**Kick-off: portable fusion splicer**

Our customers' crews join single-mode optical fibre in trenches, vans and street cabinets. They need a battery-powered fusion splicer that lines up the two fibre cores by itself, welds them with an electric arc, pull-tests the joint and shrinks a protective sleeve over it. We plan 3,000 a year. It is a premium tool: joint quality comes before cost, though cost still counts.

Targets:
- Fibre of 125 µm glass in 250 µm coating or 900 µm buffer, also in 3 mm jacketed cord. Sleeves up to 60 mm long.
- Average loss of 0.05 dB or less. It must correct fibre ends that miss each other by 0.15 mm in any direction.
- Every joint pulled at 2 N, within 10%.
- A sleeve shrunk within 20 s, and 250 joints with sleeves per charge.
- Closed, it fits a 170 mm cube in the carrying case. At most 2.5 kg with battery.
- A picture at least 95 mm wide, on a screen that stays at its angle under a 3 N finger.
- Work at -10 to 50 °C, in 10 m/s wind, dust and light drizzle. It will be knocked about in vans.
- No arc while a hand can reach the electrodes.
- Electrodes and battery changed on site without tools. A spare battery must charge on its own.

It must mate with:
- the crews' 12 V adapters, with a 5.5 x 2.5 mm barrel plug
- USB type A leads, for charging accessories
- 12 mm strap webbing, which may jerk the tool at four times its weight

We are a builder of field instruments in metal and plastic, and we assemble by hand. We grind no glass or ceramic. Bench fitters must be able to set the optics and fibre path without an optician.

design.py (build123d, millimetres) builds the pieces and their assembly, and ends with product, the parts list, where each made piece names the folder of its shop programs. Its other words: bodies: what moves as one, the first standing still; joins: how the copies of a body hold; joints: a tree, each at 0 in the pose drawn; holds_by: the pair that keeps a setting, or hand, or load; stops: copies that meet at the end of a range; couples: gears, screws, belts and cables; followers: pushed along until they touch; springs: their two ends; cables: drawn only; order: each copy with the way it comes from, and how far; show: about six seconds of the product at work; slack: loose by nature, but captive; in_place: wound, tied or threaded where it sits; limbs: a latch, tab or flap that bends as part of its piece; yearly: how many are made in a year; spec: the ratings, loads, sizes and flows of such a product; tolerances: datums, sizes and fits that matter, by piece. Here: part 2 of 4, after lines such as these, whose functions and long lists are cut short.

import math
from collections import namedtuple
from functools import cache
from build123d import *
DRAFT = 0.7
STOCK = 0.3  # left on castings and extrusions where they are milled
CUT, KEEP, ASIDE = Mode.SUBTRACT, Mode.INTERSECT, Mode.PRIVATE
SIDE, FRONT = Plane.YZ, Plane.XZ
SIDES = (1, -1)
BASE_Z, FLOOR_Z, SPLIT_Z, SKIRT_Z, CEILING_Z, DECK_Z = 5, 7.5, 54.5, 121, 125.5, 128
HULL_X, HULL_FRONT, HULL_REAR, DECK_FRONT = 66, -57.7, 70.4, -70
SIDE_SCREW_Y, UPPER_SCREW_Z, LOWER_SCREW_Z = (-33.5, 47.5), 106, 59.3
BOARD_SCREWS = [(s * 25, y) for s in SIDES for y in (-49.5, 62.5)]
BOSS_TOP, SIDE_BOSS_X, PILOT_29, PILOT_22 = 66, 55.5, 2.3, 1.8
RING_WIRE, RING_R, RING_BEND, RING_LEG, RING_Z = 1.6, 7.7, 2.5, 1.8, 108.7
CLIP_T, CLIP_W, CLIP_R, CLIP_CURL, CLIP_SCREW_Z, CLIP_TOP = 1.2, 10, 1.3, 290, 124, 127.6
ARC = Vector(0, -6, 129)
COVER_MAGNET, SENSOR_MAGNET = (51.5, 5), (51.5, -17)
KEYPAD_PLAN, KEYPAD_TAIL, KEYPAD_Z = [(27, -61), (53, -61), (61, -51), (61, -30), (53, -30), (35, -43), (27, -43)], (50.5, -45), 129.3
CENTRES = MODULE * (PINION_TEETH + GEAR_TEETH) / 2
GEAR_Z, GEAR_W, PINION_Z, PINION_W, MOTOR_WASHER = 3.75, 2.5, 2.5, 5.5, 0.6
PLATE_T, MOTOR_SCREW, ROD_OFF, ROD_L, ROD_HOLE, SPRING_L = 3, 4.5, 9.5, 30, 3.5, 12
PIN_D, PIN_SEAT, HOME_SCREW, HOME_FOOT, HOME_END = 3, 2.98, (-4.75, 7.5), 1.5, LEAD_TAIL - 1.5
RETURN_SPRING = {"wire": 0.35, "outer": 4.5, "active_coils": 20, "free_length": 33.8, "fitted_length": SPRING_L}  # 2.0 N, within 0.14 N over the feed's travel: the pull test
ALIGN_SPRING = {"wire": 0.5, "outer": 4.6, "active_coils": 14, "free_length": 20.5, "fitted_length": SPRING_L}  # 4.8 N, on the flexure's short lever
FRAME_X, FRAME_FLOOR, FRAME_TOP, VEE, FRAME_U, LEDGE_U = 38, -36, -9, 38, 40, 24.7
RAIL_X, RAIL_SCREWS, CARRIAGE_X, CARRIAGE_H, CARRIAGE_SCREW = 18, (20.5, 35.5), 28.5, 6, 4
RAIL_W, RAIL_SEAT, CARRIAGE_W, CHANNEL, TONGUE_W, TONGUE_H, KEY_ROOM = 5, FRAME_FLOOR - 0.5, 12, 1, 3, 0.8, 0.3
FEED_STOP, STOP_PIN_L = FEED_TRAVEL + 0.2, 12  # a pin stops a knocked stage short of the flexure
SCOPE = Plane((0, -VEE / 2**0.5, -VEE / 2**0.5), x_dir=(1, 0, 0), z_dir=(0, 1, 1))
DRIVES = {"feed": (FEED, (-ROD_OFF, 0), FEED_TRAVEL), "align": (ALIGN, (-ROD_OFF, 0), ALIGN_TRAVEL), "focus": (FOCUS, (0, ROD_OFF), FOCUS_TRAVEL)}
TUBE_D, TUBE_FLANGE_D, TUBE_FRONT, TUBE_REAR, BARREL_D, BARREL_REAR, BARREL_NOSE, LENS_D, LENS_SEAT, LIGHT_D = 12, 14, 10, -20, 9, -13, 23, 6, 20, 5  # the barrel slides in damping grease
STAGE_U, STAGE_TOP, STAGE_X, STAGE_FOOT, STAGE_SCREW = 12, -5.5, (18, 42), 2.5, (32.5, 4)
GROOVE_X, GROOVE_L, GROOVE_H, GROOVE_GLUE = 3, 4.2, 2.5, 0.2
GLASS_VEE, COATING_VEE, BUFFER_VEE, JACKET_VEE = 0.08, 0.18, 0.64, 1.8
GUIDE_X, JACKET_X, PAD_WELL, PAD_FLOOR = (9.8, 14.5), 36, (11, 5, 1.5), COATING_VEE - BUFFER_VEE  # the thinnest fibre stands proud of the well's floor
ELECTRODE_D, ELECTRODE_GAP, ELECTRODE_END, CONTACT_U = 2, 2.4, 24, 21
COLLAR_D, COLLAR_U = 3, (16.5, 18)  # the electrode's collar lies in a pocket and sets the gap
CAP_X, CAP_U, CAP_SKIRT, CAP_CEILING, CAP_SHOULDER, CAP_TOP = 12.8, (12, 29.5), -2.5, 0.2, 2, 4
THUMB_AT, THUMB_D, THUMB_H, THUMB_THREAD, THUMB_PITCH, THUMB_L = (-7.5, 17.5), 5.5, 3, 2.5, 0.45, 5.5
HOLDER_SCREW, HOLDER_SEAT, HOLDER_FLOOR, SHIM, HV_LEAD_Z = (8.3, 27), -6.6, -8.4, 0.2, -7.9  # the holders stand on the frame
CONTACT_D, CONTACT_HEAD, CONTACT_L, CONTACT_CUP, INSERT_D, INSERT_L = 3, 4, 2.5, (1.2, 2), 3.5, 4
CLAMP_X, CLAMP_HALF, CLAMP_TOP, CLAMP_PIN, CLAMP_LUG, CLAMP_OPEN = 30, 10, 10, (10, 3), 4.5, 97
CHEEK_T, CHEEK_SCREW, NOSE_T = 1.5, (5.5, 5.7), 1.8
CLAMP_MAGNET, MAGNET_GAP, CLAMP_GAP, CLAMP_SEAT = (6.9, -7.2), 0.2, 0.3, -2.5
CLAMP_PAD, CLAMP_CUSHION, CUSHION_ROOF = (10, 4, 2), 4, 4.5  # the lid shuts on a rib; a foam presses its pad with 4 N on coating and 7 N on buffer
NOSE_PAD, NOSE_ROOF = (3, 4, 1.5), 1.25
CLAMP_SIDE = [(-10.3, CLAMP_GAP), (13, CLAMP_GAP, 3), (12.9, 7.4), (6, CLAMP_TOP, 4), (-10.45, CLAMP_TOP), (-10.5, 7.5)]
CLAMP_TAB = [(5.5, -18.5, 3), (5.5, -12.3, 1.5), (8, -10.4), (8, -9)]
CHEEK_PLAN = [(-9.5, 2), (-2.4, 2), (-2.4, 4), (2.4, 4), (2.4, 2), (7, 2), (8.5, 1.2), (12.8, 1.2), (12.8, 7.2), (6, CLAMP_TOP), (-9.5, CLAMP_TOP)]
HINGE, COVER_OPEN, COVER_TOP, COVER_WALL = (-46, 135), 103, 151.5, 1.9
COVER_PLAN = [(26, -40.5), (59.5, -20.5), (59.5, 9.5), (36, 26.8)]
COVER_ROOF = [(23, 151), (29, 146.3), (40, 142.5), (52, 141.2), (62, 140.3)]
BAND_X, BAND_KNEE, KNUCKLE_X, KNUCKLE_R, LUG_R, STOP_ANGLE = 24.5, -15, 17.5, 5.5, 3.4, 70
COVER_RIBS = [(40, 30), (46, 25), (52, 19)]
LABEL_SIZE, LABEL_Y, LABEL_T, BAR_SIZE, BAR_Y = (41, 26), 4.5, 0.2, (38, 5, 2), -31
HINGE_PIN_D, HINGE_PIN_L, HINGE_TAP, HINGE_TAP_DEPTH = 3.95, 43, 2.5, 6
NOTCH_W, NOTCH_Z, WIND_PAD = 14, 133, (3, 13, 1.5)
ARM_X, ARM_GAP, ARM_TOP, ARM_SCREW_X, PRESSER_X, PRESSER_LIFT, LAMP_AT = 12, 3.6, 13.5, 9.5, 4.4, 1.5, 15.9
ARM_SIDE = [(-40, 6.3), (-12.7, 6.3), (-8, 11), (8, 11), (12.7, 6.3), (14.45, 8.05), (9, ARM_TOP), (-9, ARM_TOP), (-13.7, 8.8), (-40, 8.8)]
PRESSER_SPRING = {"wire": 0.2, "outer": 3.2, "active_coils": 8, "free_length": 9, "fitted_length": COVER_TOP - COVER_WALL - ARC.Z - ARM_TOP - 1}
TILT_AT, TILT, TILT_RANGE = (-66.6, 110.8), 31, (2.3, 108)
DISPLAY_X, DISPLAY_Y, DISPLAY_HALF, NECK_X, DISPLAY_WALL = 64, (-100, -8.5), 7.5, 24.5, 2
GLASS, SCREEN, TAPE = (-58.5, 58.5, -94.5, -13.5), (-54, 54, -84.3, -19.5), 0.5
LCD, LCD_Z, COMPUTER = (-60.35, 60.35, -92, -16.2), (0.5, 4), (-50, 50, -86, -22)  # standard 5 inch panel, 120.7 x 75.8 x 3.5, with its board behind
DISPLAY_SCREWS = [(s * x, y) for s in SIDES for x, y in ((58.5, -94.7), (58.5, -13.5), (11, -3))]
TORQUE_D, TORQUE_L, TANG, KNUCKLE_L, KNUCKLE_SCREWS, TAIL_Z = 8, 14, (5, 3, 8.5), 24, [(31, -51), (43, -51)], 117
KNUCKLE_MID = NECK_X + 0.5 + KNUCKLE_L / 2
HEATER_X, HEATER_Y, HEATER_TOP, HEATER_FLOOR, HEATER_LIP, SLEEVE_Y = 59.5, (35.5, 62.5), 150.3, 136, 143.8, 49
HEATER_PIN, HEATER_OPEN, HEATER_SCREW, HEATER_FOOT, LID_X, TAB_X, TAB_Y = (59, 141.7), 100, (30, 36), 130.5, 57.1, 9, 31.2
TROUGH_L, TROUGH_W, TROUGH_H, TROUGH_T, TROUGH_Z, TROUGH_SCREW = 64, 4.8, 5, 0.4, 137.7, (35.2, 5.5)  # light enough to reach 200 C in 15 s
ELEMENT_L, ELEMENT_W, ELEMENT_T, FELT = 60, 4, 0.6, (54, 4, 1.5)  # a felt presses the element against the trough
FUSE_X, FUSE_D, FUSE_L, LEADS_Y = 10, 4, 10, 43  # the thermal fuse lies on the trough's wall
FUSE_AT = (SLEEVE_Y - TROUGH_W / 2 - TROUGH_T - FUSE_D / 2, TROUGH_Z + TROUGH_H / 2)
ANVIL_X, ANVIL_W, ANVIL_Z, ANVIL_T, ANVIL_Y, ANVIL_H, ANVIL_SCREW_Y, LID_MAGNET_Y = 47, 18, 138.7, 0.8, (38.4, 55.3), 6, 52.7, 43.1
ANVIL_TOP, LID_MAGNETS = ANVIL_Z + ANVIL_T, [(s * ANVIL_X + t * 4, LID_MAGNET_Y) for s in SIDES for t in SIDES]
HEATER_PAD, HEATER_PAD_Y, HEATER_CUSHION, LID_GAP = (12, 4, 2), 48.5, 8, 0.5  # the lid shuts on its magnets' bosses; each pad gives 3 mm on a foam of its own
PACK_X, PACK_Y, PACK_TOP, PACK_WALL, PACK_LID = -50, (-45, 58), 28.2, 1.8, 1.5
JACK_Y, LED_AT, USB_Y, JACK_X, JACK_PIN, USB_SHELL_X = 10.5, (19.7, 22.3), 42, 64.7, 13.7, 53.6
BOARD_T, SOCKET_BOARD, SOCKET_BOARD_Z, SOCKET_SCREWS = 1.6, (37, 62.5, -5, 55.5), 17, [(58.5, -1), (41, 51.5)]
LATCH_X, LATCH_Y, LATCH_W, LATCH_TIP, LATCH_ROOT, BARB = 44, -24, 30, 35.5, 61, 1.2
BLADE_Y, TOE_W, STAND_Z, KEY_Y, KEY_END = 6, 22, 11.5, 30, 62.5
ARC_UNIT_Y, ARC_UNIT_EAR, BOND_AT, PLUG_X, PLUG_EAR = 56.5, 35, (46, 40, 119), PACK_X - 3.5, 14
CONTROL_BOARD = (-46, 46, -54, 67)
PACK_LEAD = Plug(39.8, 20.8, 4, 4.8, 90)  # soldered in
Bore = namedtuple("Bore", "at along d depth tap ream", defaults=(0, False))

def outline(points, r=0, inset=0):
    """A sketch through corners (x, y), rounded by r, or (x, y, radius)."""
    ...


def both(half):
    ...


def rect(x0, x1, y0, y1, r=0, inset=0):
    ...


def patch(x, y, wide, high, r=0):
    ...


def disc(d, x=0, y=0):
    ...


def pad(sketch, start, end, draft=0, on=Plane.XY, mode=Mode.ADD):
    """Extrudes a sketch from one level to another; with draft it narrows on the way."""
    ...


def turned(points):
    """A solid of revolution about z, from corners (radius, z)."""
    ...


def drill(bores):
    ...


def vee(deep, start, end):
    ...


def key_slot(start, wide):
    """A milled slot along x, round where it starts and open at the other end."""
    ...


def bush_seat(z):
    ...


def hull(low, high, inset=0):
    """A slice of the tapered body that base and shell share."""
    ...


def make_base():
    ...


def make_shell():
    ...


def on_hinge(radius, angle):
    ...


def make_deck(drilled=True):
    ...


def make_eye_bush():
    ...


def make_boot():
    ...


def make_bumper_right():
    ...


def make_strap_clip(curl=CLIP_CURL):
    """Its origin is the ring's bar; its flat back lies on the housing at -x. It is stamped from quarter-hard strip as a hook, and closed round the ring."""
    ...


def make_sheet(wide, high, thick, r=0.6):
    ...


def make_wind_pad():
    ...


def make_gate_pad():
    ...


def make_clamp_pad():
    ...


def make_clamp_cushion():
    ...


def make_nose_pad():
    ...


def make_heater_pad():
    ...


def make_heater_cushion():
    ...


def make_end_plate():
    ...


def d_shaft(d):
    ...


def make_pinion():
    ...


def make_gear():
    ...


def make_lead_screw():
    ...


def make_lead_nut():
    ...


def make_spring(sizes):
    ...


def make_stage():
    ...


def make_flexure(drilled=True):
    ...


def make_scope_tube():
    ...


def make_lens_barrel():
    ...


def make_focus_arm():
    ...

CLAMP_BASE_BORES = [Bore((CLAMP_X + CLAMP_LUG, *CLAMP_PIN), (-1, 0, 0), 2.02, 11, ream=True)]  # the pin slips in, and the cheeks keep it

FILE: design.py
def make_clamp_base_right(machined=True):
    """Underside, slot, pad well and the two fine grooves are milled, and stay bare of paint."""
    cast = STAGE_TOP - STOCK
    with BuildPart() as part:
        pad(rect(CLAMP_X - CLAMP_HALF, CLAMP_X + CLAMP_HALF, -12, CLAMP_PIN[0], 1), cast, 0, 1)
        pad(rect(9.6, 22, -6, 6, 1.5), cast, -3, 2)  # guide toward the V-groove
        pad(rect(*GUIDE_X, -4, 4, 0.6), -3, 0, 2)
        for s in SIDES:
            pad(patch(10.45, s * 2.6, 1.1, 2.2), 0, 1.2, 2)
            pad(disc(4.1, CLAMP_X + s * CLAMP_MAGNET[0], CLAMP_MAGNET[1]), 0, -3, mode=CUT)
            pad(disc(4.4, STAGE_SCREW[0], s * STAGE_SCREW[1]), 0, CLAMP_SEAT, 3, mode=CUT)
            pad(disc(2.6, STAGE_SCREW[0], s * STAGE_SCREW[1]), CLAMP_SEAT, cast, 2, mode=CUT)
        lug = pad(outline([(7.2, cast), (12.95, cast), (12.8, 5.8, 2.7), (7.3, 5.8, 2.7)]), 20, 40, on=SIDE, mode=ASIDE)
        add(lug & pad(patch(CLAMP_X, CLAMP_PIN[0], 2 * CLAMP_LUG + 0.3, 10), cast, 6, 1, mode=ASIDE))
        vee(JACKET_VEE, JACKET_X, 45)
        if machined:
            split(bisect_by=Plane.XY.offset(STAGE_TOP))
            pad(key_slot(STAGE_X[0] - 0.5, TONGUE_W), STAGE_TOP, STAGE_TOP + CHANNEL, mode=CUT)
            pad(patch(CLAMP_X, 0, *PAD_WELL), 0, PAD_FLOOR, mode=CUT)
            vee(COATING_VEE, *GUIDE_X)
            vee(BUFFER_VEE, CLAMP_X - CLAMP_HALF, JACKET_X)
            drill(CLAMP_BASE_BORES)
        else:
            pad(rect(GUIDE_X[0] + 0.2, GUIDE_X[1] - 0.2, -1, 1), 0, STOCK, 10)
    return part.part


def make_clamp_base_left(machined=True):
    return make_clamp_base_right(machined).mirror(SIDE)


CLAMP_LID_BORES = [Bore((CLAMP_HALF, *CLAMP_PIN), (-1, 0, 0), 2.1, 20.9),
                   *[Bore((s * CLAMP_HALF, t * CHEEK_SCREW[0], CHEEK_SCREW[1]), (-s, 0, 0), 2, 7.5 if t < 0 else 5.3, 4.2) for s in SIDES for t in SIDES]]


def make_clamp_lid(drilled=True):
    with BuildPart() as part:
        pad(outline(CLAMP_SIDE), -CLAMP_HALF, CLAMP_HALF, on=SIDE)
        pad(outline(both(CLAMP_TAB)), 7.5, CLAMP_TOP, 1)
        pad(rect(-3.6, 3.6, -15.3, -12, 0.8), CLAMP_TOP, 7.5, 2, mode=CUT)
        pad(rect(-5.7, 5.7, 5, 18, 1.5), CLAMP_TOP, 7.5, 12, mode=CUT)  # finger scoop
        pad(rect(-CLAMP_LUG - 0.35, CLAMP_LUG + 0.35, 6.8, 18), 0, 6.2, 1, mode=CUT)
        pad(rect(-3.8, 3.8, -8.3, -3.6, 0.8), 0, 7.5, 2, mode=CUT)  # cored out
        pad(rect(-3.8, 3.8, -10.1, -8.7, 0.5), CLAMP_GAP, 0)  # rests on the base
        pad(patch(0, 0, 2 * CLAMP_HALF, 3.4), 0, 2.5, mode=CUT)  # clears a 3 mm jacket
        pad(patch(0, 0, CLAMP_PAD[0] + 0.4, CLAMP_PAD[1] + 0.4, 0.6), 0, CUSHION_ROOF, 2, mode=CUT)
        for s in SIDES:
            pad(disc(4.1, s * CLAMP_MAGNET[0], CLAMP_MAGNET[1]), 0, MAGNET_GAP + 3, mode=CUT)
        if drilled:
            drill(CLAMP_LID_BORES)
    return part.part


def make_cheek():
    with BuildPart() as part:
        pad(outline(CHEEK_PLAN, 0.8), 0, CHEEK_T)
        with Locations(*[(s * CHEEK_SCREW[0], CHEEK_SCREW[1]) for s in SIDES]):
            Hole(1.15)
    return part.part


def make_clamp_nose():
    """Keeps the coating from lifting close to the V-groove; z points to the arc."""
    with BuildPart() as part:
        pad(patch(0, CHEEK_SCREW[1], 17.6, 6.6, 3), 0, NOSE_T, 1)
        pad(rect(-3.1, 3.1, CLAMP_GAP, 3.2, 0.5), 0, 7.3, DRAFT)
        pad(rect(-NOSE_PAD[1] / 2 - 0.1, NOSE_PAD[1] / 2 + 0.1, -1, NOSE_ROOF), 7.3, 0, DRAFT, mode=CUT)  # takes its foam and clears a buffer
        for s in SIDES:
            pad(outline([(3, NOSE_T), (6.5, NOSE_T), (3, 6)]), s * 1.9, s * 2.8, on=SIDE)
        with Locations(*[(s * CHEEK_SCREW[0], CHEEK_SCREW[1], NOSE_T) for s in SIDES]):
            CounterSinkHole(1.1, 2.25, counter_sink_angle=90)
    return part.part


def collar_pocket():
    pad(disc(COLLAR_D + 0.4), 0.1 - COLLAR_U[0], -0.15 - COLLAR_U[1], on=FRONT, mode=CUT)


def objective_notch():
    return pad(patch(0, CAP_U[0] + 1.75, 11, 4), HOLDER_FLOOR, -4.5, 4, mode=ASIDE)


def make_electrode_holder():
    """A box open below, on two feet. The lead is soldered into the contact and potted in the chimney round it"""
    floor, top, roof, (near, far) = HOLDER_FLOOR, -0.1, -3.2, (CAP_U[0] + 1.75, CAP_U[1] - 1.75)
    with BuildPart() as part:
        pad(rect(-11, 11, near, far, 1), floor, top, DRAFT)
        pad(outline(both([(9.5, near + 1.5), (9.5, 23.1), (4.4, 23.1), (4.4, far - 1.5)]), 0.6), floor, roof, DRAFT, mode=CUT)
        add(objective_notch(), mode=CUT)
        pad(disc(6, *THUMB_AT), roof, -5.7, DRAFT)
        pad(disc(INSERT_D, *THUMB_AT), top, -4.5, mode=CUT)
        pad(disc(6, 0, CONTACT_U), roof, floor, DRAFT)
        pad(disc(3.6, 0, CONTACT_U), floor, -2 - CONTACT_L, DRAFT, mode=CUT)
        pad(patch(0, CONTACT_U, 24, 1.6), floor, HV_LEAD_Z + 0.8, mode=CUT)
        pad(disc(ELECTRODE_D), -10, -ELECTRODE_END, on=FRONT, mode=CUT)
        pad(disc(ELECTRODE_D + 0.4), -COLLAR_U[1], -ELECTRODE_END, on=FRONT, mode=CUT)  # the electrode lies on the front seat and the contact alone
        collar_pocket()
        pad(disc(CONTACT_HEAD + 0.2, 0, CONTACT_U), top, -2, mode=CUT)
        pad(disc(CONTACT_D - 0.03, 0, CONTACT_U), -2, -2 - CONTACT_L, mode=CUT)
        for s in SIDES:
            x, u = s * HOLDER_SCREW[0], HOLDER_SCREW[1]
            pad(rect(x - s * 2.4, s * 13, u - 2.4, u + 4, 1), top, HOLDER_SEAT, DRAFT, mode=CUT)
            pad(patch(x, u, 5, 4.8, 1), floor, HOLDER_SEAT, DRAFT)
            pad(disc(4.4, x, u), floor, FRAME_TOP + SHIM, DRAFT)
            pad(disc(2.4, x, u), HOLDER_SEAT, FRAME_TOP, mode=CUT)
    return part.part


def make_electrode_cap():
    near, far = CAP_U
    with BuildPart() as part:
        pad(outline(both([(3.2, near - 1), (5.2, 24.5, 3), (15, 24.5), (15, far + 1)])), CAP_SHOULDER, CAP_TOP, 8)
        pad(rect(-15, 15, near - 1, far + 1), CAP_SKIRT, CAP_SHOULDER)
        body = pad(rect(-CAP_X, CAP_X, near, far, 1.8), CAP_SKIRT, CAP_TOP, 1, mode=ASIDE)
        add(fillet_top(body, 1), mode=KEEP)
        pad(rect(-CAP_X, CAP_X, near, far, 1.8, 1.5), CAP_SKIRT, CAP_CEILING, 1, mode=CUT)
        pad(rect(-11.5, -9.8, near + 2.5, near + 9), CAP_CEILING, -0.1)  # heel: the screw pulls between it and the electrode
        pad(rect(-1.5, 1.5, near - 3, 23, 1.4), CAP_TOP, CAP_TOP - 1.3, 5, mode=CUT)
        pad(disc(ELECTRODE_D, 0, -0.04), -10, -ELECTRODE_END - 0.1, on=FRONT, mode=CUT)  # bears on the electrode
        collar_pocket()
        pad(rect(-1.05, 1.05, near - 1, near + 2), CAP_SKIRT, CAP_CEILING, mode=CUT)
        pad(disc(THUMB_THREAD + 0.3, *THUMB_AT), CAP_SKIRT, CAP_TOP, mode=CUT)
    return part.part


def fillet_top(solid, r):
    return solid.fillet(r, solid.faces().sort_by(Axis.Z)[-1].edges())


def make_thumb_screw():
    r, head = THUMB_THREAD / 2, THUMB_D / 2
    return turned([(0, -THUMB_L), (r - 0.35, -THUMB_L), (r, 0.35 - THUMB_L), (r, -0.9), (r - 0.35, -0.9), (r - 0.35, 0), (head, 0), (head, THUMB_H), (0, THUMB_H)])


def make_contact():
    r, head = CONTACT_D / 2, CONTACT_HEAD / 2
    with BuildPart() as part:
        add(turned([(0, -CONTACT_L), (r - 0.3, -CONTACT_L), (r, 0.5 - CONTACT_L), (r, 0), (head, 0), (head, 1), (0, 1)]))
        drill([Bore((0, 0, -CONTACT_L), (0, 0, 1), *CONTACT_CUP)])  # solder cup
    return part.part

# ---- Wind cover

BAND_SLOPE = math.degrees(math.atan2(COVER_TOP - HINGE[1], BAND_KNEE - HINGE[0]) - math.asin(KNUCKLE_R / math.hypot(COVER_TOP - HINGE[1], BAND_KNEE - HINGE[0])))


def on_band(y):
    return (y, COVER_TOP - (BAND_KNEE - y) * math.tan(math.radians(BAND_SLOPE)))


CREST = on_band(-36)
COVER_MAGNETS = [(s * x, y) for x, y in (COVER_MAGNET, SENSOR_MAGNET) for s in SIDES]  # two hold it shut, two work the sensors, with opposite poles down


def band_sides(inset):
    return pad(rect(-BAND_X - 0.2, BAND_X + 0.2, -60, 60, inset=inset), DECK_Z, COVER_TOP + 1, DRAFT, mode=ASIDE)


def cover_knuckle():
    return (outline([on_hinge(KNUCKLE_R, 90 + BAND_SLOPE), on_hinge(KNUCKLE_R, 260), (-41, DECK_Z), (CREST[0], DECK_Z), CREST]) + disc(2 * KNUCKLE_R, *HINGE)).face()


def hinge_gap():
    """The room between the cover's knuckles; its upper edge is the stop."""
    side = outline([(-60, DECK_Z), (-34, DECK_Z), (-34, CREST[1] - 1.3), on_hinge(4.7, STOP_ANGLE), on_hinge(12, STOP_ANGLE), (-60, 146)])
    return pad(side, -20, 20, on=SIDE, mode=ASIDE) & pad(rect(-KNUCKLE_X - 0.2, KNUCKLE_X + 0.2, -70, -20), DECK_Z, 150, DRAFT, mode=ASIDE)


def band_profile(inset):
    return outline([(HINGE[0], 100), (40, 100), (40, COVER_TOP), (BAND_KNEE, COVER_TOP, 30), on_hinge(KNUCKLE_R, 90 + BAND_SLOPE)], inset=inset)


@cache
def cover_form(inset=0):
    """The wind cover's outside, or with inset the room in it: two hollowed wings beside a raised band."""
    walls = pad(outline(both(COVER_PLAN), 7, inset), DECK_Z, COVER_TOP + 1, 8, mode=ASIDE)
    roof = [(x - 0.4 * inset, z - inset) for x, z in COVER_ROOF]
    with BuildPart() as wing:
        with BuildSketch(FRONT):
            with BuildLine():
                Spline(*roof)
                Polyline(roof[-1], (roof[-1][0], DECK_Z), (roof[0][0], DECK_Z), roof[0])
            make_face()
        extrude(amount=50, both=True)
        add(walls, mode=KEEP)
        crown = max(wing.faces().filter_by(lambda f: f.normal_at().Z > 0.5), key=lambda f: f.area)
        fillet([e for e in crown.edges() if e.center().X > roof[0][0] + 0.1], 4 - inset)
        pad(band_profile(inset + 0.7), 0, 70, on=SIDE, mode=KEEP)
    with BuildPart() as part:
        pad(band_profile(inset), -30, 30, on=SIDE)
        add(band_sides(inset), mode=KEEP)
        add(walls, mode=KEEP)
        if not inset:
            fillet([e for e in part.edges() if e.center().Z > 140 and abs(e.center().X) > 20 and e.bounding_box().size.Y > 6], 0.6)
        add([wing.part, wing.part.mirror(SIDE)])
    return part.part


def make_wind_cover():
    ceiling = COVER_TOP - COVER_WALL
    with BuildPart() as part:
        add(cover_form())
        add(pad(cover_knuckle(), -30, 30, on=SIDE, mode=ASIDE) & band_sides(0))
        add(cover_form(COVER_WALL), mode=CUT)
        add(hinge_gap(), mode=CUT)
        pad(outline(both([(17.5, 22.5), (14.5, 29.4, 2.5)])), ceiling - 0.1, COVER_TOP, 3)  # finger tab
        pad(patch(0, LABEL_Y, LABEL_SIZE[0] + 0.4, LABEL_SIZE[1] + 0.4, 2.2), COVER_TOP, COVER_TOP - LABEL_T, mode=CUT)
        raised = Pos(0, 0, 0.5) * cover_form() - Pos(0, 0, -0.5) * cover_form()
        for s in SIDES:
            for x, long in COVER_RIBS:
                add(raised & pad(patch(s * x, ARC.Y, 1.4, long, 0.6), 139, 146, mode=ASIDE))
            pad(patch(s * 59, ARC.Y, 10, NOTCH_W), DECK_Z, NOTCH_Z, 3, mode=CUT)
            pad(rect(s * 19.4, s * 22.7, -42.4, -34), DECK_Z, 140.3, 1, mode=CUT)  # cored behind the pin
            pad(disc(4.05, *HINGE), s * 15, s * 25, on=SIDE, mode=CUT)
            pad(disc(7, *HINGE), s * HINGE_PIN_L / 2, s * 25, on=SIDE, mode=CUT)
            pad(disc(4.8, s * ARM_SCREW_X, ARC.Y), ceiling, ARC.Z + ARM_TOP, DRAFT)
            pad(disc(PILOT_22, s * ARM_SCREW_X, ARC.Y), ARC.Z + ARM_TOP, ceiling - 1, mode=CUT)
            pad(disc(2.4, s * PRESSER_X, ARC.Y), ceiling, ceiling - 1.2, 5)
        for at in COVER_MAGNETS:
            pad(disc(6.6, *at), 140, DECK_Z, DRAFT)
            pad(disc(4.1, *at), DECK_Z, DECK_Z + 2, mode=CUT)
            pad(disc(3, *at), DECK_Z + 2, 138.5, DRAFT, mode=CUT)
    return part.part


ARM_PIVOT = (HINGE[0] - ARC.Y, HINGE[1] - ARC.Z)
LAMPS = [Plane((0, s * LAMP_AT / 2**0.5, LAMP_AT / 2**0.5), x_dir=(1, 0, 0), z_dir=(0, -s, -1)) for s in SIDES]
ARM_BORES = [Bore(p.origin, p.z_dir, 3.1, 4.5) for p in LAMPS]


def make_presser_arm(drilled=True):
    with BuildPart() as part:
        pad(outline(ARM_SIDE), -ARM_X, ARM_X, on=SIDE)
        pad(disc(6.6, *ARM_PIVOT), -ARM_X, ARM_X, on=SIDE)
        pad(disc(4.1, *ARM_PIVOT), -ARM_X, ARM_X, on=SIDE, mode=CUT)
        pad(rect(-ARM_GAP - 0.15, ARM_GAP + 0.15, -50, ARM_PIVOT[0] + 7.8), 0, 10, DRAFT, mode=CUT)
        for s in SIDES:
            pad(disc(5, s * PRESSER_X), 11, 7.5, DRAFT)
            pad(disc(2.6, s * PRESSER_X), 7, ARM_TOP, mode=CUT)
            pad(disc(2.4, s * ARM_SCREW_X), 7, ARM_TOP, mode=CUT)
            pad(patch(s * (ARM_SCREW_X + 1), 0, 6.6, 4.8), 11, ARM_TOP - 2, mode=CUT)
        if drilled:
            drill(ARM_BORES)
    return part.part


def make_hinge_pin():
    r, end = HINGE_PIN_D / 2, HINGE_PIN_L / 2
    with BuildPart() as part:
        add(turned([(0, -end), (r - 0.2, -end), (r, 0.2 - end), (r, end - 0.2), (r - 0.2, end), (0, end)]))
        drill([Bore((0, 0, s * end), (0, 0, -s), HINGE_TAP, HINGE_TAP_DEPTH + 2, HINGE_TAP_DEPTH) for s in SIDES])
    return part.part


# ---- Display

def display_half(way):
    """A hollow half with its part of the neck, and the seats for the hinges' tangs."""
    def form(inset):
        deep, r = DISPLAY_HALF - inset, DISPLAY_HALF - inset
        body = pad(rect(-DISPLAY_X, DISPLAY_X, *DISPLAY_Y, 5.5, inset), 0, way * deep, 2, mode=ASIDE)
        body = body.fillet(2.6 - inset, body.faces().sort_by(Axis.Z)[-1 if way > 0 else 0].edges())
        neck = pad(outline([(-14, 0), (r + 0.1, 0), (r, way * r, r - 0.3), (-14, way * r)]), -30, 30, on=SIDE, mode=ASIDE)
        return [body, neck & pad(rect(-NECK_X, NECK_X, -20, 20, inset=inset), 0, way * 8, DRAFT, mode=ASIDE)]

    with BuildPart() as part:
        add(form(0))
        add(form(DISPLAY_WALL), mode=CUT)
        for s in SIDES:
            add(pad(patch(s * 18, 0, 1.6, 16), way * 6.5, 0, DRAFT, mode=ASIDE) & form(1)[1])
            for x in (18, NECK_X - 1):  # ribs tie the neck into the body
                pad(rect(s * x - 0.7, s * x + 0.7, LCD[3] + 0.5, -7), way * 6, 0, DRAFT)
            pad(patch(s * 22, 0, 12, TANG[0]), 0, way * TANG[1] / 2, mode=CUT)
    return part.part


def make_bezel():
    with BuildPart() as part:
        add(display_half(1))
        pad(rect(*GLASS, 3, -1.5), DISPLAY_HALF - DISPLAY_WALL, LCD_Z[1] + TAPE, 2)  # ledge between glass and panel
        pad(rect(*GLASS, 3, -0.25), DISPLAY_HALF, DISPLAY_HALF - 1.5, mode=CUT)
        pad(rect(*SCREEN, inset=-1), DISPLAY_HALF, 0, mode=CUT)
        for s in SIDES:  # ribs centre the panel
            for y in (LCD[2] + 12, LCD[3] - 12):
                pad(rect(s * (LCD[1] + 0.2), s * (DISPLAY_X - 1), y - 0.7, y + 0.7), DISPLAY_HALF - DISPLAY_WALL, LCD_Z[0], DRAFT)
        for x, y in DISPLAY_SCREWS:
            pad(disc(4.6, x, y), DISPLAY_HALF - 2, 0, DRAFT)
            pad(disc(PILOT_22, x, y), 0, 5, mode=CUT)
    return part.part


def cable_notch():
    """Passes the display's plug, and faces the shell's notch as the display tilts"""
    return pad(rect(-7.6, 7.6, 1.3, 9.5, 1), 0, -DISPLAY_HALF, 4, mode=ASIDE)


def make_display_back():
    with BuildPart() as part:
        add(display_half(-1))
        for x in (-NECK_X + 1, 0, NECK_X - 1):  # ribs under the screen
            pad(rect(x - 0.6, x + 0.6, DISPLAY_Y[0] + 1, LCD[3] + 1), -6, -2.2, DRAFT)
        for x, y in DISPLAY_SCREWS:
            pad(disc(8.2, x, y), DISPLAY_WALL - DISPLAY_HALF - 0.5, 0, DRAFT)
            pad(disc(4.8, x, y), -DISPLAY_HALF, -2.2, DRAFT, mode=CUT)
            pad(disc(2.5, x, y), -2.2, 0, mode=CUT)
        add(cable_notch(), mode=CUT)
    return part.part


def make_screen_gasket():
    """Double-sided foam tape: it carries the glass and keeps dust out by sticking, not by squeeze."""
    with BuildPart() as part:
        pad(rect(*GLASS, 3), 0, TAPE)
        pad(rect(*SCREEN, 0.6), 0, TAPE, mode=CUT)
    return part.part


def make_panel_tape():
    """The same tape carries the panel behind the ledge"""
    with BuildPart() as part:
        pad(rect(*LCD, 1), 0, TAPE)
        pad(rect(*SCREEN, 0.6, -1), 0, TAPE, mode=CUT)
    return part.part


def knuckle_section():
    y, z = TILT_AT
    return (disc(2 * DISPLAY_HALF, y, z) + outline([(y, z), (y + 6.5, z), (y + 7, TAIL_Z), (-47.3, TAIL_Z), (-47.3, SKIRT_Z), (y + 4, SKIRT_Z), (y + 2, TAIL_Z)])).face()


KNUCKLE_BORES = [Bore((KNUCKLE_L / 2, *TILT_AT), (-1, 0, 0), TORQUE_D - 0.03, KNUCKLE_L + 3.5, ream=True), *[Bore((x - KNUCKLE_MID, y, SKIRT_Z), (0, 0, -1), 3.4, 5.5) for x, y in KNUCKLE_SCREWS]]


def make_hinge_knuckle():
    with BuildPart() as part:
        pad(knuckle_section(), -KNUCKLE_L / 2, KNUCKLE_L / 2, on=SIDE)
        drill(KNUCKLE_BORES)
    return part.part


# ---- Sleeve heater

TROUGH_SCREWS = [(s * TROUGH_SCREW[0], s * TROUGH_SCREW[1]) for s in SIDES]


def heater_window(side):
    return rect(side * 39, side * 56.5, 139, 144.8, 0.8)


def make_heater_housing():
    (front, rear), lip = HEATER_Y, HEATER_LIP - LID_GAP
    with BuildPart() as part:
        pad(rect(-HEATER_X, HEATER_X, front, rear, 1.5), DECK_Z, HEATER_TOP, DRAFT)
        pad(rect(front + 0.2, rear - 0.2, 100, HEATER_TOP, 3.5), -65, 65, on=SIDE, mode=KEEP)
        pad(rect(-HEATER_X, HEATER_X, front, rear, 1.5), DECK_Z, HEATER_TOP - 4, DRAFT)
        pad(rect(-HEATER_X, HEATER_X, front, rear, inset=2), DECK_Z, HEATER_FLOOR - 2, DRAFT, mode=CUT)
        pad(rect(-LID_X - 0.4, LID_X + 0.4, front + 2, rear - 2), HEATER_TOP, HEATER_FLOOR, DRAFT, mode=CUT)
        pad(rect(-LID_X - 0.4, LID_X + 0.4, SLEEVE_Y, 70), HEATER_TOP, HEATER_PIN[1] - 3.85, DRAFT, mode=CUT)  # the open lid rests on the rear wall
        pad(rect(-LID_X - 0.4, LID_X + 0.4, 30, SLEEVE_Y), HEATER_TOP, HEATER_TOP - 1.8 - LID_GAP, DRAFT, mode=CUT)
        pad(rect(-33.3, 33.3, 30, SLEEVE_Y), HEATER_TOP, lip, DRAFT, mode=CUT)
        pad(outline([(front + 1, 137), (TAB_Y, lip - 0.6), (TAB_Y, lip), (front + 1, lip)]), -TAB_X, TAB_X, on=SIDE)
        pad(patch(0, lip - 1.8, 4, 1.5, 0.3), -30, 1 - front, on=FRONT, mode=CUT)  # notch under the tab
        for end in (HEATER_FLOOR + 1.5, HEATER_FLOOR - 4):  # the leads leave through a sealed sleeve, above the floor
            pad(disc(7.2, 0, LEADS_Y), HEATER_FLOOR - 1, end, DRAFT)
            pad(disc(4.7, 0, LEADS_Y), HEATER_FLOOR - 1, end, mode=CUT)
        pad(rect(FUSE_X + 3.5, FUSE_X + FUSE_L - 3.5, FUSE_AT[0] - 3.2, FUSE_AT[0] + 1), HEATER_FLOOR, FUSE_AT[1], DRAFT)  # cradle of the fuse
        pad(disc(FUSE_D + 0.04, *FUSE_AT), FUSE_X, FUSE_X + FUSE_L, on=SIDE, mode=CUT)
        for s in SIDES:
            x, y = s * HEATER_SCREW[0], HEATER_SCREW[1]
            for end in (DECK_Z, lip):
                add(split(pad(disc(9.6, x, y), HEATER_FLOOR - 1, end, DRAFT, mode=ASIDE), FRONT.offset(-front - 1), Keep.BOTTOM, mode=ASIDE))
            pad(disc(6.6, x, y), DECK_Z, HEATER_FOOT)
            pad(disc(6.6, x, y), lip, HEATER_FOOT, DRAFT, mode=CUT)
            pad(disc(3.4, x, y), HEATER_FOOT, DECK_Z, mode=CUT)
            pad(outline([(SLEEVE_Y - 3.6, 151), (SLEEVE_Y - 2.4, 139, 1), (SLEEVE_Y + 2.4, 139, 1), (SLEEVE_Y + 3.6, 151)]), s * 55, s * 62, on=SIDE, mode=CUT)
            for y0, y1 in ((front + 2, SLEEVE_Y - 5), (SLEEVE_Y + 5, rear - 2)):  # sunk panels in the ends
                pad(rect(y0, y1, DECK_Z + 3, HEATER_TOP - 2, 1.5), s * (HEATER_X - 0.6), s * 62, on=SIDE, mode=CUT)
            pad(disc(2.2, *HEATER_PIN), s * 56, s * 62, on=SIDE, mode=CUT)
            pad(heater_window(s), -30, -front - 3, on=FRONT, mode=CUT)  # window on the end clamp
            pad(patch(s * ELEMENT_L / 2, SLEEVE_Y, 4, 7), HEATER_FLOOR, TROUGH_Z - 0.2)  # places the element
            pad(patch(0, SLEEVE_Y, ELEMENT_L + 0.4, ELEMENT_W + 0.4), TROUGH_Z, TROUGH_Z - ELEMENT_T - 0.2, mode=CUT)
            pad(patch(s * 20, rear - 1, 6, 4), HEATER_PIN[1], HEATER_FLOOR, DRAFT, mode=CUT)  # rain runs out at the back
            pad(patch(s * ANVIL_X, LID_MAGNET_Y, ANVIL_W - 2, 1.6), HEATER_FLOOR, ANVIL_Z, DRAFT)
        for x, y, top in [(x, SLEEVE_Y + y, TROUGH_Z) for x, y in TROUGH_SCREWS] + [(s * ANVIL_X, ANVIL_SCREW_Y, ANVIL_Z) for s in SIDES]:
            for end in (top, HEATER_FLOOR - 4.5):
                pad(disc(4.6, x, y), HEATER_FLOOR - 1, end, DRAFT)
            pad(disc(PILOT_22, x, y), top, HEATER_FLOOR - 4.5, mode=CUT)
    return part.part


def make_heater_lid():
    front, rear, under = HEATER_Y[0] + 0.3, HEATER_Y[1] - 0.3, HEATER_TOP - 1.8
    with BuildPart() as part:
        pad(outline([(front, under), (rear - 2, under, 1), (rear - 1.85, HEATER_PIN[1]), (rear, HEATER_PIN[1]), (rear - 0.12, HEATER_TOP, 3), (front + 0.6, HEATER_TOP)]), -LID_X, LID_X, on=SIDE)
        skirt = pad(outline([(front - 0.1, HEATER_LIP), (front + 1.7, HEATER_LIP), (front + 1.8, 146.5), (front + 4.5, under), (front + 4.5, under + 1), (front, under + 1)]), -35, 35, on=SIDE, mode=ASIDE)
        add(skirt & pad(rect(-33, 33, 30, 45), under + 1, HEATER_LIP, DRAFT, mode=ASIDE))
        pad(outline([(front - 0.5, 147), (front + 3.5, HEATER_TOP + 0.3), (front - 0.5, HEATER_TOP + 0.3)]), -33.1, 33.1, on=SIDE, mode=CUT)
        pad(outline([(TAB_Y, HEATER_LIP), (front + 1, HEATER_LIP), (front + 0.3, 147.5), (TAB_Y, HEATER_LIP + 0.6)]), -TAB_X, TAB_X, on=SIDE)
        for s in SIDES:
            ear = outline([(HEATER_PIN[0] - 3, HEATER_PIN[1] - 3, 2.9), (HEATER_PIN[0] + 3, HEATER_PIN[1] - 3, 2.9), (HEATER_PIN[0] + 3.1, HEATER_PIN[1] + 1), (rear - 1, under), (HEATER_PIN[0] - 3.2, under)])
            add(pad(ear, s * 50, s * LID_X, on=SIDE, mode=ASIDE) & pad(rect(s * (LID_X - 4.4), s * 65, 50, 70), under, HEATER_FLOOR, DRAFT, mode=ASIDE))
            pad(disc(2.05, *HEATER_PIN), s * 52, s * LID_X, on=SIDE, mode=CUT)
            pad(patch(s * ANVIL_X, HEATER_PAD_Y, HEATER_PAD[0] + 2.8, HEATER_PAD[1] + 2.8, 1.5), under, ANVIL_TOP + 3.7, DRAFT)  # guides the foam
        for at in LID_MAGNETS:
            pad(disc(6.2, *at), under, ANVIL_TOP, DRAFT)
            pad(disc(4.1, *at), ANVIL_TOP, ANVIL_TOP + 3.1, mode=CUT)
            pad(disc(3.2, *at), ANVIL_TOP + 3.1, under, DRAFT, mode=CUT)
        for s in SIDES:
            pad(patch(s * ANVIL_X, HEATER_PAD_Y, HEATER_PAD[0] + 0.4, HEATER_PAD[1] + 0.4, 0.5), ANVIL_TOP + 3.7, under, DRAFT, mode=CUT)
    return part.part


def trough_floor():
    """The flat between the bends, with a screw tab at each end."""
    (x, y), edge = TROUGH_SCREW, TROUGH_W / 2 - TROUGH_T
    end = [(x + 2.4, -edge, 0.5), (x + 2.4, y + 2.4, 2), (x - 2.4, y + 2.4, 2), (x - 2.4, edge)]
    return outline(end + [(-u, -v, *r) for u, v, *r in end])


def make_heater_trough():
    half, t = TROUGH_W / 2, TROUGH_T
    with BuildPart() as part:
        pad(trough_floor(), 0, t)
        pad(outline(both([(half + t, 0, 2 * t), (half + t, TROUGH_H), (half, TROUGH_H), (half, t, t)])), -TROUGH_L / 2, TROUGH_L / 2, on=SIDE)
        with Locations(*TROUGH_SCREWS):
            Hole(1.3)
    return part.part


def make_heater_anvil():
    (front, rear), t = ANVIL_Y, ANVIL_T
    with BuildPart() as part:
        pad(outline([(rear, 0), (rear, t), (front + t, t, t), (front + t, ANVIL_H), (front, ANVIL_H), (front, 0, 2 * t)]), -ANVIL_W / 2, ANVIL_W / 2, on=SIDE)
        with Locations((0, ANVIL_SCREW_Y)):
            Hole(1.2)
    return part.part


# ---- Battery and boards

def pack_form(inset, low):
    with BuildPart() as part:
        pad(rect(PACK_X, 70, *PACK_Y, 2.5, inset), PACK_TOP, low, DRAFT)
        add(hull(low, PACK_TOP, inset), mode=KEEP)
    return part.part


def battery_ports():
    return [rect(JACK_Y - 4.75, JACK_Y + 4.75, SOCKET_BOARD_Z - 0.1, PACK_TOP), disc(3.3, *LED_AT), patch(USB_Y, SOCKET_BOARD_Z + 4, 13.8, 6.5, 0.6)]


def blade_port():
    return patch(BLADE_Y, FLOOR_Z + PACK_WALL + 4.05, 18.2, 8.1)


def make_battery_case():
    floor = FLOOR_Z + PACK_WALL
    with BuildPart() as part:
        add(pack_form(0, FLOOR_Z))
        add(pack_form(PACK_WALL, floor), mode=CUT)
        add(pack_form(0.9, PACK_TOP - PACK_LID), mode=CUT)
        for x, y in SOCKET_SCREWS:
            pad(disc(4.8, x, y), floor, SOCKET_BOARD_Z - BOARD_T, DRAFT)
            pad(disc(PILOT_22, x, y), SOCKET_BOARD_Z, floor, mode=CUT)
        pad(patch(57, 28, 8, 1.2), floor, SOCKET_BOARD_Z - BOARD_T, DRAFT)  # prop under the sockets
        tongue = rect(LATCH_TIP, LATCH_ROOT, LATCH_Y - LATCH_W / 2, LATCH_Y + LATCH_W / 2)
        pad((rect(LATCH_TIP - 1.2, LATCH_ROOT, LATCH_Y - LATCH_W / 2 - 1.2, LATCH_Y + LATCH_W / 2 + 1.2, 0.5) - tongue).face(), FLOOR_Z, floor, mode=CUT)
        barb = outline([(LATCH_TIP, FLOOR_Z), (LATCH_TIP + 3, FLOOR_Z - BARB), (LATCH_X, FLOOR_Z - BARB), (LATCH_X, FLOOR_Z)])
        pad(barb, -LATCH_Y - LATCH_W / 2, -LATCH_Y + LATCH_W / 2, on=FRONT)  # barb and button in one
        for x in (24, 27, 30):  # grip for the thumb
            pad(patch(x, LATCH_Y, 1.5, 20, 0.5), FLOOR_Z, FLOOR_Z + 0.7, mode=CUT)
        pad(rect(PACK_X - 1, KEY_END + 0.3, KEY_Y - 1.5, KEY_Y + 1.5), FLOOR_Z, FLOOR_Z + 0.7, mode=CUT)  # keyway
        pad(rect(BLADE_Y - TOE_W / 2, BLADE_Y + TOE_W / 2, FLOOR_Z, STAND_Z - 0.3), PACK_X + 1, PACK_X - 7, 2, SIDE)  # toe under the plug holds this end down
        for port in battery_ports():
            pad(port, 61, 66, on=SIDE, mode=CUT)
        pad(blade_port(), PACK_X - 8, PACK_X + 3, on=SIDE, mode=CUT)
    return part.part


def make_battery_lid():
    with BuildPart() as part:
        add(pack_form(0.95, PACK_TOP - PACK_LID))
        pad(rect(JACK_X - 15, 70, JACK_Y - 4.75, JACK_Y + 4.75), PACK_TOP - PACK_LID, PACK_TOP, mode=CUT)
    return part.part


def poles(plug):
    return [Vector(plug.x, plug.y) + Vector((k - (plug.poles - 1) / 2) * plug.pitch, 0).rotate(Axis.Z, plug.angle) for k in range(plug.poles)]


def make_board(size, screws, d):
    with BuildPart() as part:
        pad(rect(*size, 2), 0, BOARD_T)
        with Locations(*screws):
            Hole(d / 2)
    return part.part

def make_control_board():
    return make_board(CONTROL_BOARD, BOARD_SCREWS, 3.2)


def make_socket_board():
    with BuildPart() as part:
        add(make_board(SOCKET_BOARD, SOCKET_SCREWS, 2.4))
        with BuildSketch():  # for the legs of both sockets
            for ahead, aside, angle in ((0, 0, 90), (6, 0, 90), (3, 4.7, 0)):
                with Locations((JACK_X - JACK_PIN + ahead, JACK_Y + aside)):
                    SlotOverall(3, 1, angle)
            with Locations((USB_SHELL_X, USB_Y)), GridLocations(0, 13.14, 1, 2):
                Circle(1.15)
            with Locations(*poles(PACK_LEAD)):  # and for the pack's wires
                Circle(0.8)
        extrude(amount=BOARD_T, mode=CUT)
    return part.part


# ---- Bought parts

def make_screw(d, long, head_d, head_h, head="pan"):
    r, tip = head_d / 2, 0.12 * d
    crown = {"cap": [(r, 0), (r, head_h), (0, head_h)], "flat": [(r, 0), (0, 0)]}.get(head, [(r, 0), (r, head_h, 0.5 * head_h), (0, head_h)])
    with BuildPart() as part:
        add(turned([(0, -long), (d / 2 - tip, -long), (d / 2, tip - long), (d / 2, d / 2 - r if head == "flat" else 0), *crown]))
        with BuildSketch(Plane.XY.offset(head_h)):
            if head in ("cap", "button"):
                RegularPolygon(0.45 * d, 6)
            else:
                Rectangle(d, 0.25 * d)
                Rectangle(0.25 * d, d)
        extrude(amount=-0.4 * d, mode=CUT)
    return part.part


def make_round(d, long, bore=0):
    return turned([(bore / 2, 0), (d / 2, 0), (d / 2, long), (bore / 2, long)])


def make_d_ring():
    drop = RING_BEND + RING_LEG
    with BuildPart() as part:
        with BuildLine(SIDE) as path:
            FilletPolyline((0, 0), (RING_R, 0), (RING_R, -drop), radius=RING_BEND)
            ThreePointArc((RING_R, -drop), (0, -drop - RING_R), (-RING_R, -drop))
            FilletPolyline((-RING_R, -drop), (-RING_R, 0), (0, 0), radius=RING_BEND)
        sweep(FRONT * disc(RING_WIRE), path.wire())
    return part.part


def make_home_sensor():
    """A light barrier behind the drive's plate; the tail of the lead screw shades it from mid-travel on."""
    x, y = HOME_SCREW
    with BuildPart() as part:
        pad(rect(x - 1.75, x + 1.75, -4.5, y + 2.5), -PLATE_T, -PLATE_T - HOME_FOOT)
        pad(patch(x, 0, 3.5, 9), -PLATE_T, HOME_END)
        for s in SIDES:
            pad(rect(x, 2, s * 2, s * 4.5), HOME_END + 3, HOME_END)
        pad(disc(2.2, x, y), -PLATE_T, HOME_END, mode=CUT)
    return part.part


def make_solder_tag():
    with BuildPart() as part:
        pad(disc(5.5), 0, 0.3)
        pad(rect(0, 12, -1.5, 1.5, 1.4), 0, 0.3)
        for d, x in ((3.2, 0), (1.4, 10.5)):
            pad(disc(d, x), 0, 0.3, mode=CUT)
    return part.part


def make_screen():
    with BuildPart() as part:
        pad(rect(*LCD), *LCD_Z)
        pad(rect(*COMPUTER), LCD_Z[0], -2)
    return part.part


def make_motor():
    with BuildPart() as part:
        pad(patch(0, 0, 10, 12, 1), 0, -9)
        pad(disc(15), -9, -19)
        pad(disc(4), 0, 0.8)
        pad(disc(3), 0.8, -8, mode=CUT)  # output bush
        for s in SIDES:
            pad(disc(1.6, 0, s * MOTOR_SCREW), 0, -2, mode=CUT)  # screws may enter 1.5
    return part.part


def make_motor_shaft():
    with BuildPart() as part:
        pad(disc(2.98), -8, 0.8)
        pad(d_shaft(3).face(), 0.8, 10)
    return part.part


def make_guide_rail():
    with BuildPart() as part:
        pad(rect(RAIL_X, FRAME_X, -RAIL_W / 2, RAIL_W / 2), 0, 3.7)
        for x in RAIL_SCREWS:
            pad(disc(2, x), 0, 3.7, mode=CUT)
    return part.part


def make_carriage():
    with BuildPart() as part:
        pad(patch(CARRIAGE_X, 0, 16, CARRIAGE_W), 1.5, CARRIAGE_H)
        pad(patch(CARRIAGE_X, 0, 16, RAIL_W + 0.06), 0, 3.73, mode=CUT)
        for s in SIDES:
            pad(disc(2, CARRIAGE_X, s * CARRIAGE_SCREW), CARRIAGE_H, CARRIAGE_H - 2, mode=CUT)
    return part.part


def make_v_groove():
    outer = GROOVE_X + GROOVE_L
    with BuildPart() as part:
        pad(outline([(2.8, -GROOVE_H), (2.8, 0), (GLASS_VEE, 0), (0, -GLASS_VEE), (-GLASS_VEE, 0), (-2.8, 0), (-2.8, -GROOVE_H)]), GROOVE_X, outer, on=SIDE)
        for s in SIDES:  # horns lead the fibre in
            pad(outline([(s * 0.4, 0), (s * 2.8, 0), (s * 2.8, 2), (s * 2, 2)]), outer - 0.8, outer, on=SIDE)
    return part.part


def make_electrode():
    tip, r, collar, (near, far) = ELECTRODE_GAP / 2, ELECTRODE_D / 2, COLLAR_D / 2, COLLAR_U
    return turned([(0, tip), (0.05, tip), (r, tip + 4), (r, near), (collar, near), (collar, far), (r, far), (r, ELECTRODE_END), (0, ELECTRODE_END)])


def make_presser():
    foot = -ARM_TOP - PRESSER_LIFT
    return turned([(0, foot), (1.2, foot), (1.2, 0), (2, 0), (2, 1), (1.2, 1), (1.2, 3), (0, 3)])


def make_lens():
    with BuildPart() as part:
        with BuildSketch(FRONT):
            with BuildLine():
                RadiusArc((0, -0.6), (LENS_D / 2, 0.3), -5.48)  # the crown faces the camera
                Line((LENS_D / 2, 0.3), (LENS_D / 2, 3))
                RadiusArc((LENS_D / 2, 3), (0, 3.1), -38.86)
                Line((0, 3.1), (0, -0.6))
            make_face()
        revolve(axis=Axis.Z)
    return part.part


def make_camera():
    with BuildPart() as part:
        pad(patch(0, 0, 12, 12, 1), 0, -3)
        pad(disc(BARREL_D - 0.06), 0, 4)
    return part.part


def make_lamp():
    with BuildPart() as part:
        add(turned([(0, 0), (1.9, 0), (1.9, 1), (1.5, 1), (1.5, 5.2, 1.45), (0, 5.2)]))
        pad(patch(0, 0, 3, 0.5), 0, -4)
    return part.part


def make_keypad(side):
    with BuildPart() as part:
        pad(outline([(side * x, y) for x, y in KEYPAD_PLAN], 2), 0, 0.6)
        for x, y in ((34, -52), (46, -53), (55, -37)):
            pad(disc(7.5, side * x, y), 0.6, 0.9, 45)
    return part.part


def make_block(x0, x1, y0, y1, z0, z1, r=0):
    with BuildPart() as part:
        pad(rect(x0, x1, y0, y1, r), z0, z1)
    return part.part


def make_torque_shaft():
    with BuildPart() as part:
        pad(patch(0, 0, *TANG[:2]), 0, -TANG[2])
        pad(disc(4), 0, TORQUE_L - 2)
    return part.part


def make_eared(body, ear, hole=2.5):
    """A potted unit with two screw ears on the y axis."""
    with BuildPart() as part:
        add(body)
        pad(patch(0, 0, 7, 2 * ear + 7, 2), 0, 2)
        with Locations((0, ear), (0, -ear)):
            Hole(hole / 2)
    return part.part


def make_blade_plug():
    with BuildPart() as part:
        add(make_eared(make_block(-4, PACK_X - PLUG_X, -9, 9, 0, 6), PLUG_EAR))
        with Locations((PACK_X - PLUG_X + 2.5, 0, 2.5)), GridLocations(0, 5, 1, 3):
            Box(5, 0.8, 4)
    return part.part


def make_blade_socket():
    with BuildPart() as part:
        pad(rect(0.1, 7.5, -9, 9), 0, 8)
        with Locations((2.8, 0, STAND_Z + 2.5 - FLOOR_Z - PACK_WALL)), GridLocations(0, 5, 1, 3):
            Box(5.6, 0.8, 5, mode=CUT)
    return part.part


def make_dc_socket():
    with BuildPart() as part:
        pad(rect(-4.5, 4.5, 0, 11), 0, -3.5, on=SIDE)
        pad(outline([(-4.5, 0), (4.5, 0), (4.5, 10.5, 4.4), (-4.5, 10.5, 4.4)]), -3.5, -14.5, on=SIDE)
        pad(disc(6.4, 0, 6.5), 0, -9.5, on=SIDE, mode=CUT)
        pad(disc(2.45, 0, 6.5), -1, -9.5, on=SIDE)
    return part.part


def make_usb_socket():
    """USB type A, opening 12.5 x 5.1; its mouth is at x = 0."""
    with BuildPart() as part:
        pad(patch(0, 4, 13.1, 5.7, 0.6), 0, -14, on=SIDE)
        pad(rect(-13, -3, -5.5, 5.5), 0, 1.2)
        pad(patch(0, 4, 12.5, 5.1), 0, -9, on=SIDE, mode=CUT)
        pad(patch(0, 4.95, 11.1, 1.85), -0.6, -9, on=SIDE)
    return part.part


def make_charge_lamp():
    with BuildPart() as part:
        pad(rect(-9, -2.8, -2.3, 2.3), 0, 7.8)
        add(SIDE * Pos(0, LED_AT[1] - SOCKET_BOARD_Z) * turned([(0, -2.8), (1.5, -2.8), (1.5, 0, 1.4), (0, 0)]))
    return part.part


# ---- Places

def about_x(y, z, angle):
    return Pos(0, y, z) * Rot(angle, 0, 0) * Pos(0, -y, -z)


def facing(at, way):
    return Plane(at, z_dir=way).location


UP, DOWN = (0, 0, 1), (0, 0, -1)
AT_ARC = Pos(ARC)
PAIR = [AT_ARC, AT_ARC * Rot(0, 0, 180)]
HANDS = ("right", "left")
COVER = about_x(*HINGE, COVER_OPEN)
DISPLAY = Pos(0, *TILT_AT) * Rot(90 - TILT, 0, 0)
SCOPES = [p * SCOPE.location for p in PAIR]
UNITS = [(f"{kind} {hand}", p * plane.location, rod, travel) for kind, (plane, rod, travel) in DRIVES.items() for hand, p in zip(HANDS, PAIR)]
MOTORS = [p * Pos(CENTRES, 0, -PLATE_T) for _, p, _, _ in UNITS]
CLAMPS = [AT_ARC * Pos(s * CLAMP_X, 0, 0) for s in SIDES]
RINGS = [Rot(0, 0, a) * Pos(HULL_X + CLIP_T + CLIP_R, 0, RING_Z) for a in (0, 180)]
UPPER_EYES, LOWER_EYES = [[facing((s * bush_seat(z), y, z), (s, 0, 0)) for s in SIDES for y in SIDE_SCREW_Y] for z in (UPPER_SCREW_Z, LOWER_SCREW_Z)]
BOARD_Z = SPLIT_Z - BOARD_T
BOARD = Pos(0, 0, SPLIT_Z) * Rot(0, 180, 0)  # its parts face down: out of the drip, and plugged from below once it is screwed in
BAR_AT = Pos(0, *on_band(BAR_Y)) * Rot(BAND_SLOPE, 0, 0)

if __name__ == "__main__":
    motor, motor_shaft, pinion, gear, lead_screw, lead_nut = make_motor(), make_motor_shaft(), make_pinion(), make_gear(), make_lead_screw(), make_lead_nut()
    return_spring, align_spring, presser_spring, presser, lamp = make_spring(RETURN_SPRING), make_spring(ALIGN_SPRING), make_spring(PRESSER_SPRING), make_presser(), make_lamp()
    end_plate, rail, carriage, stage, flexure, v_groove = make_end_plate(), make_guide_rail(), make_carriage(), make_stage(), make_flexure(), make_v_groove()
    tube, barrel, focus_arm, lens, camera = make_scope_tube(), make_lens_barrel(), make_focus_arm(), make_lens(), make_camera()
    clamp_lid, cheek, nose, clamp_pad, clamp_pin = make_clamp_lid(), make_cheek(), make_clamp_nose(), make_clamp_pad(), make_round(2, 2 * CLAMP_HALF)
    holder, cap, contact, electrode, thumb_screw, insert = make_electrode_holder(), make_electrode_cap(), make_contact(), make_electrode(), make_thumb_screw(), make_round(INSERT_D, -INSERT_L, THUMB_THREAD)
    knuckle, torque_barrel, torque_shaft = make_hinge_knuckle(), make_round(TORQUE_D, TORQUE_L, 3.99), make_torque_shaft()
    anvil, heater_pad, heater_pin, wind_pad, clip, ring = make_heater_anvil(), make_heater_pad(), make_round(2, 8), make_wind_pad(), make_strap_clip(), make_d_ring()
    magnet, clamp_magnet, thrust_pin, stop_pin, home_sensor = make_round(4, 2), make_round(4, 3), make_round(PIN_D, PLATE_T), make_round(PIN_D, STOP_PIN_L), make_home_sensor()
    groove_bed = make_sheet(GROOVE_L, 4.8, -GROOVE_GLUE, 0)
    clamp_cushion, nose_pad, heater_cushion, shim = make_clamp_cushion(), make_nose_pad(), make_heater_cushion(), make_round(4.5, SHIM, 2.2)
    bush, gate_pad, motor_washer, clip_screw = make_eye_bush(), make_gate_pad(), make_round(3.5, MOTOR_WASHER, 1.7), make_screw(3, 6, 5.7, 1.65, "button")
    motor_screw, rod, guide_screw, clamp_screw = make_screw(1.6, 5, 3.2, 1.3), make_screw(2.5, ROD_L, 4.5, 2.5, "cap"), make_screw(2, 4, 3.8, 2, "cap"), make_screw(2, 6, 3.8, 2, "cap")
    m2_pan, m2_flat, hinge_screw = make_screw(2, 5, 4, 1.6), make_screw(2, 6, 4.5, 0, "flat"), make_screw(2.5, 5, 5, 2.1)
    m3_button, m3_cap, m3_pan = make_screw(3, 8, 5.7, 1.65, "button"), make_screw(3, 8, 5.5, 3, "cap"), make_screw(3, 10, 5.6, 2.4)
    long_tapper, tapper, case_screw, boot_screw = make_screw(2.2, 9.5, 4.2, 1.8), make_screw(2.2, 6.5, 4.2, 1.8), make_screw(2.9, 9.5, 5.5, 2.4), make_screw(2.9, 13, 5.5, 2.4)
    assembly = Compound(children=[
        Location() * make_deck(),  # Deck-1
        Location() * make_shell(),  # Shell-1
        Location() * make_base(),  # Base-1
        Location() * make_boot(),  # Boot-1
        Location() * make_bumper_right(),  # Bumper right-1
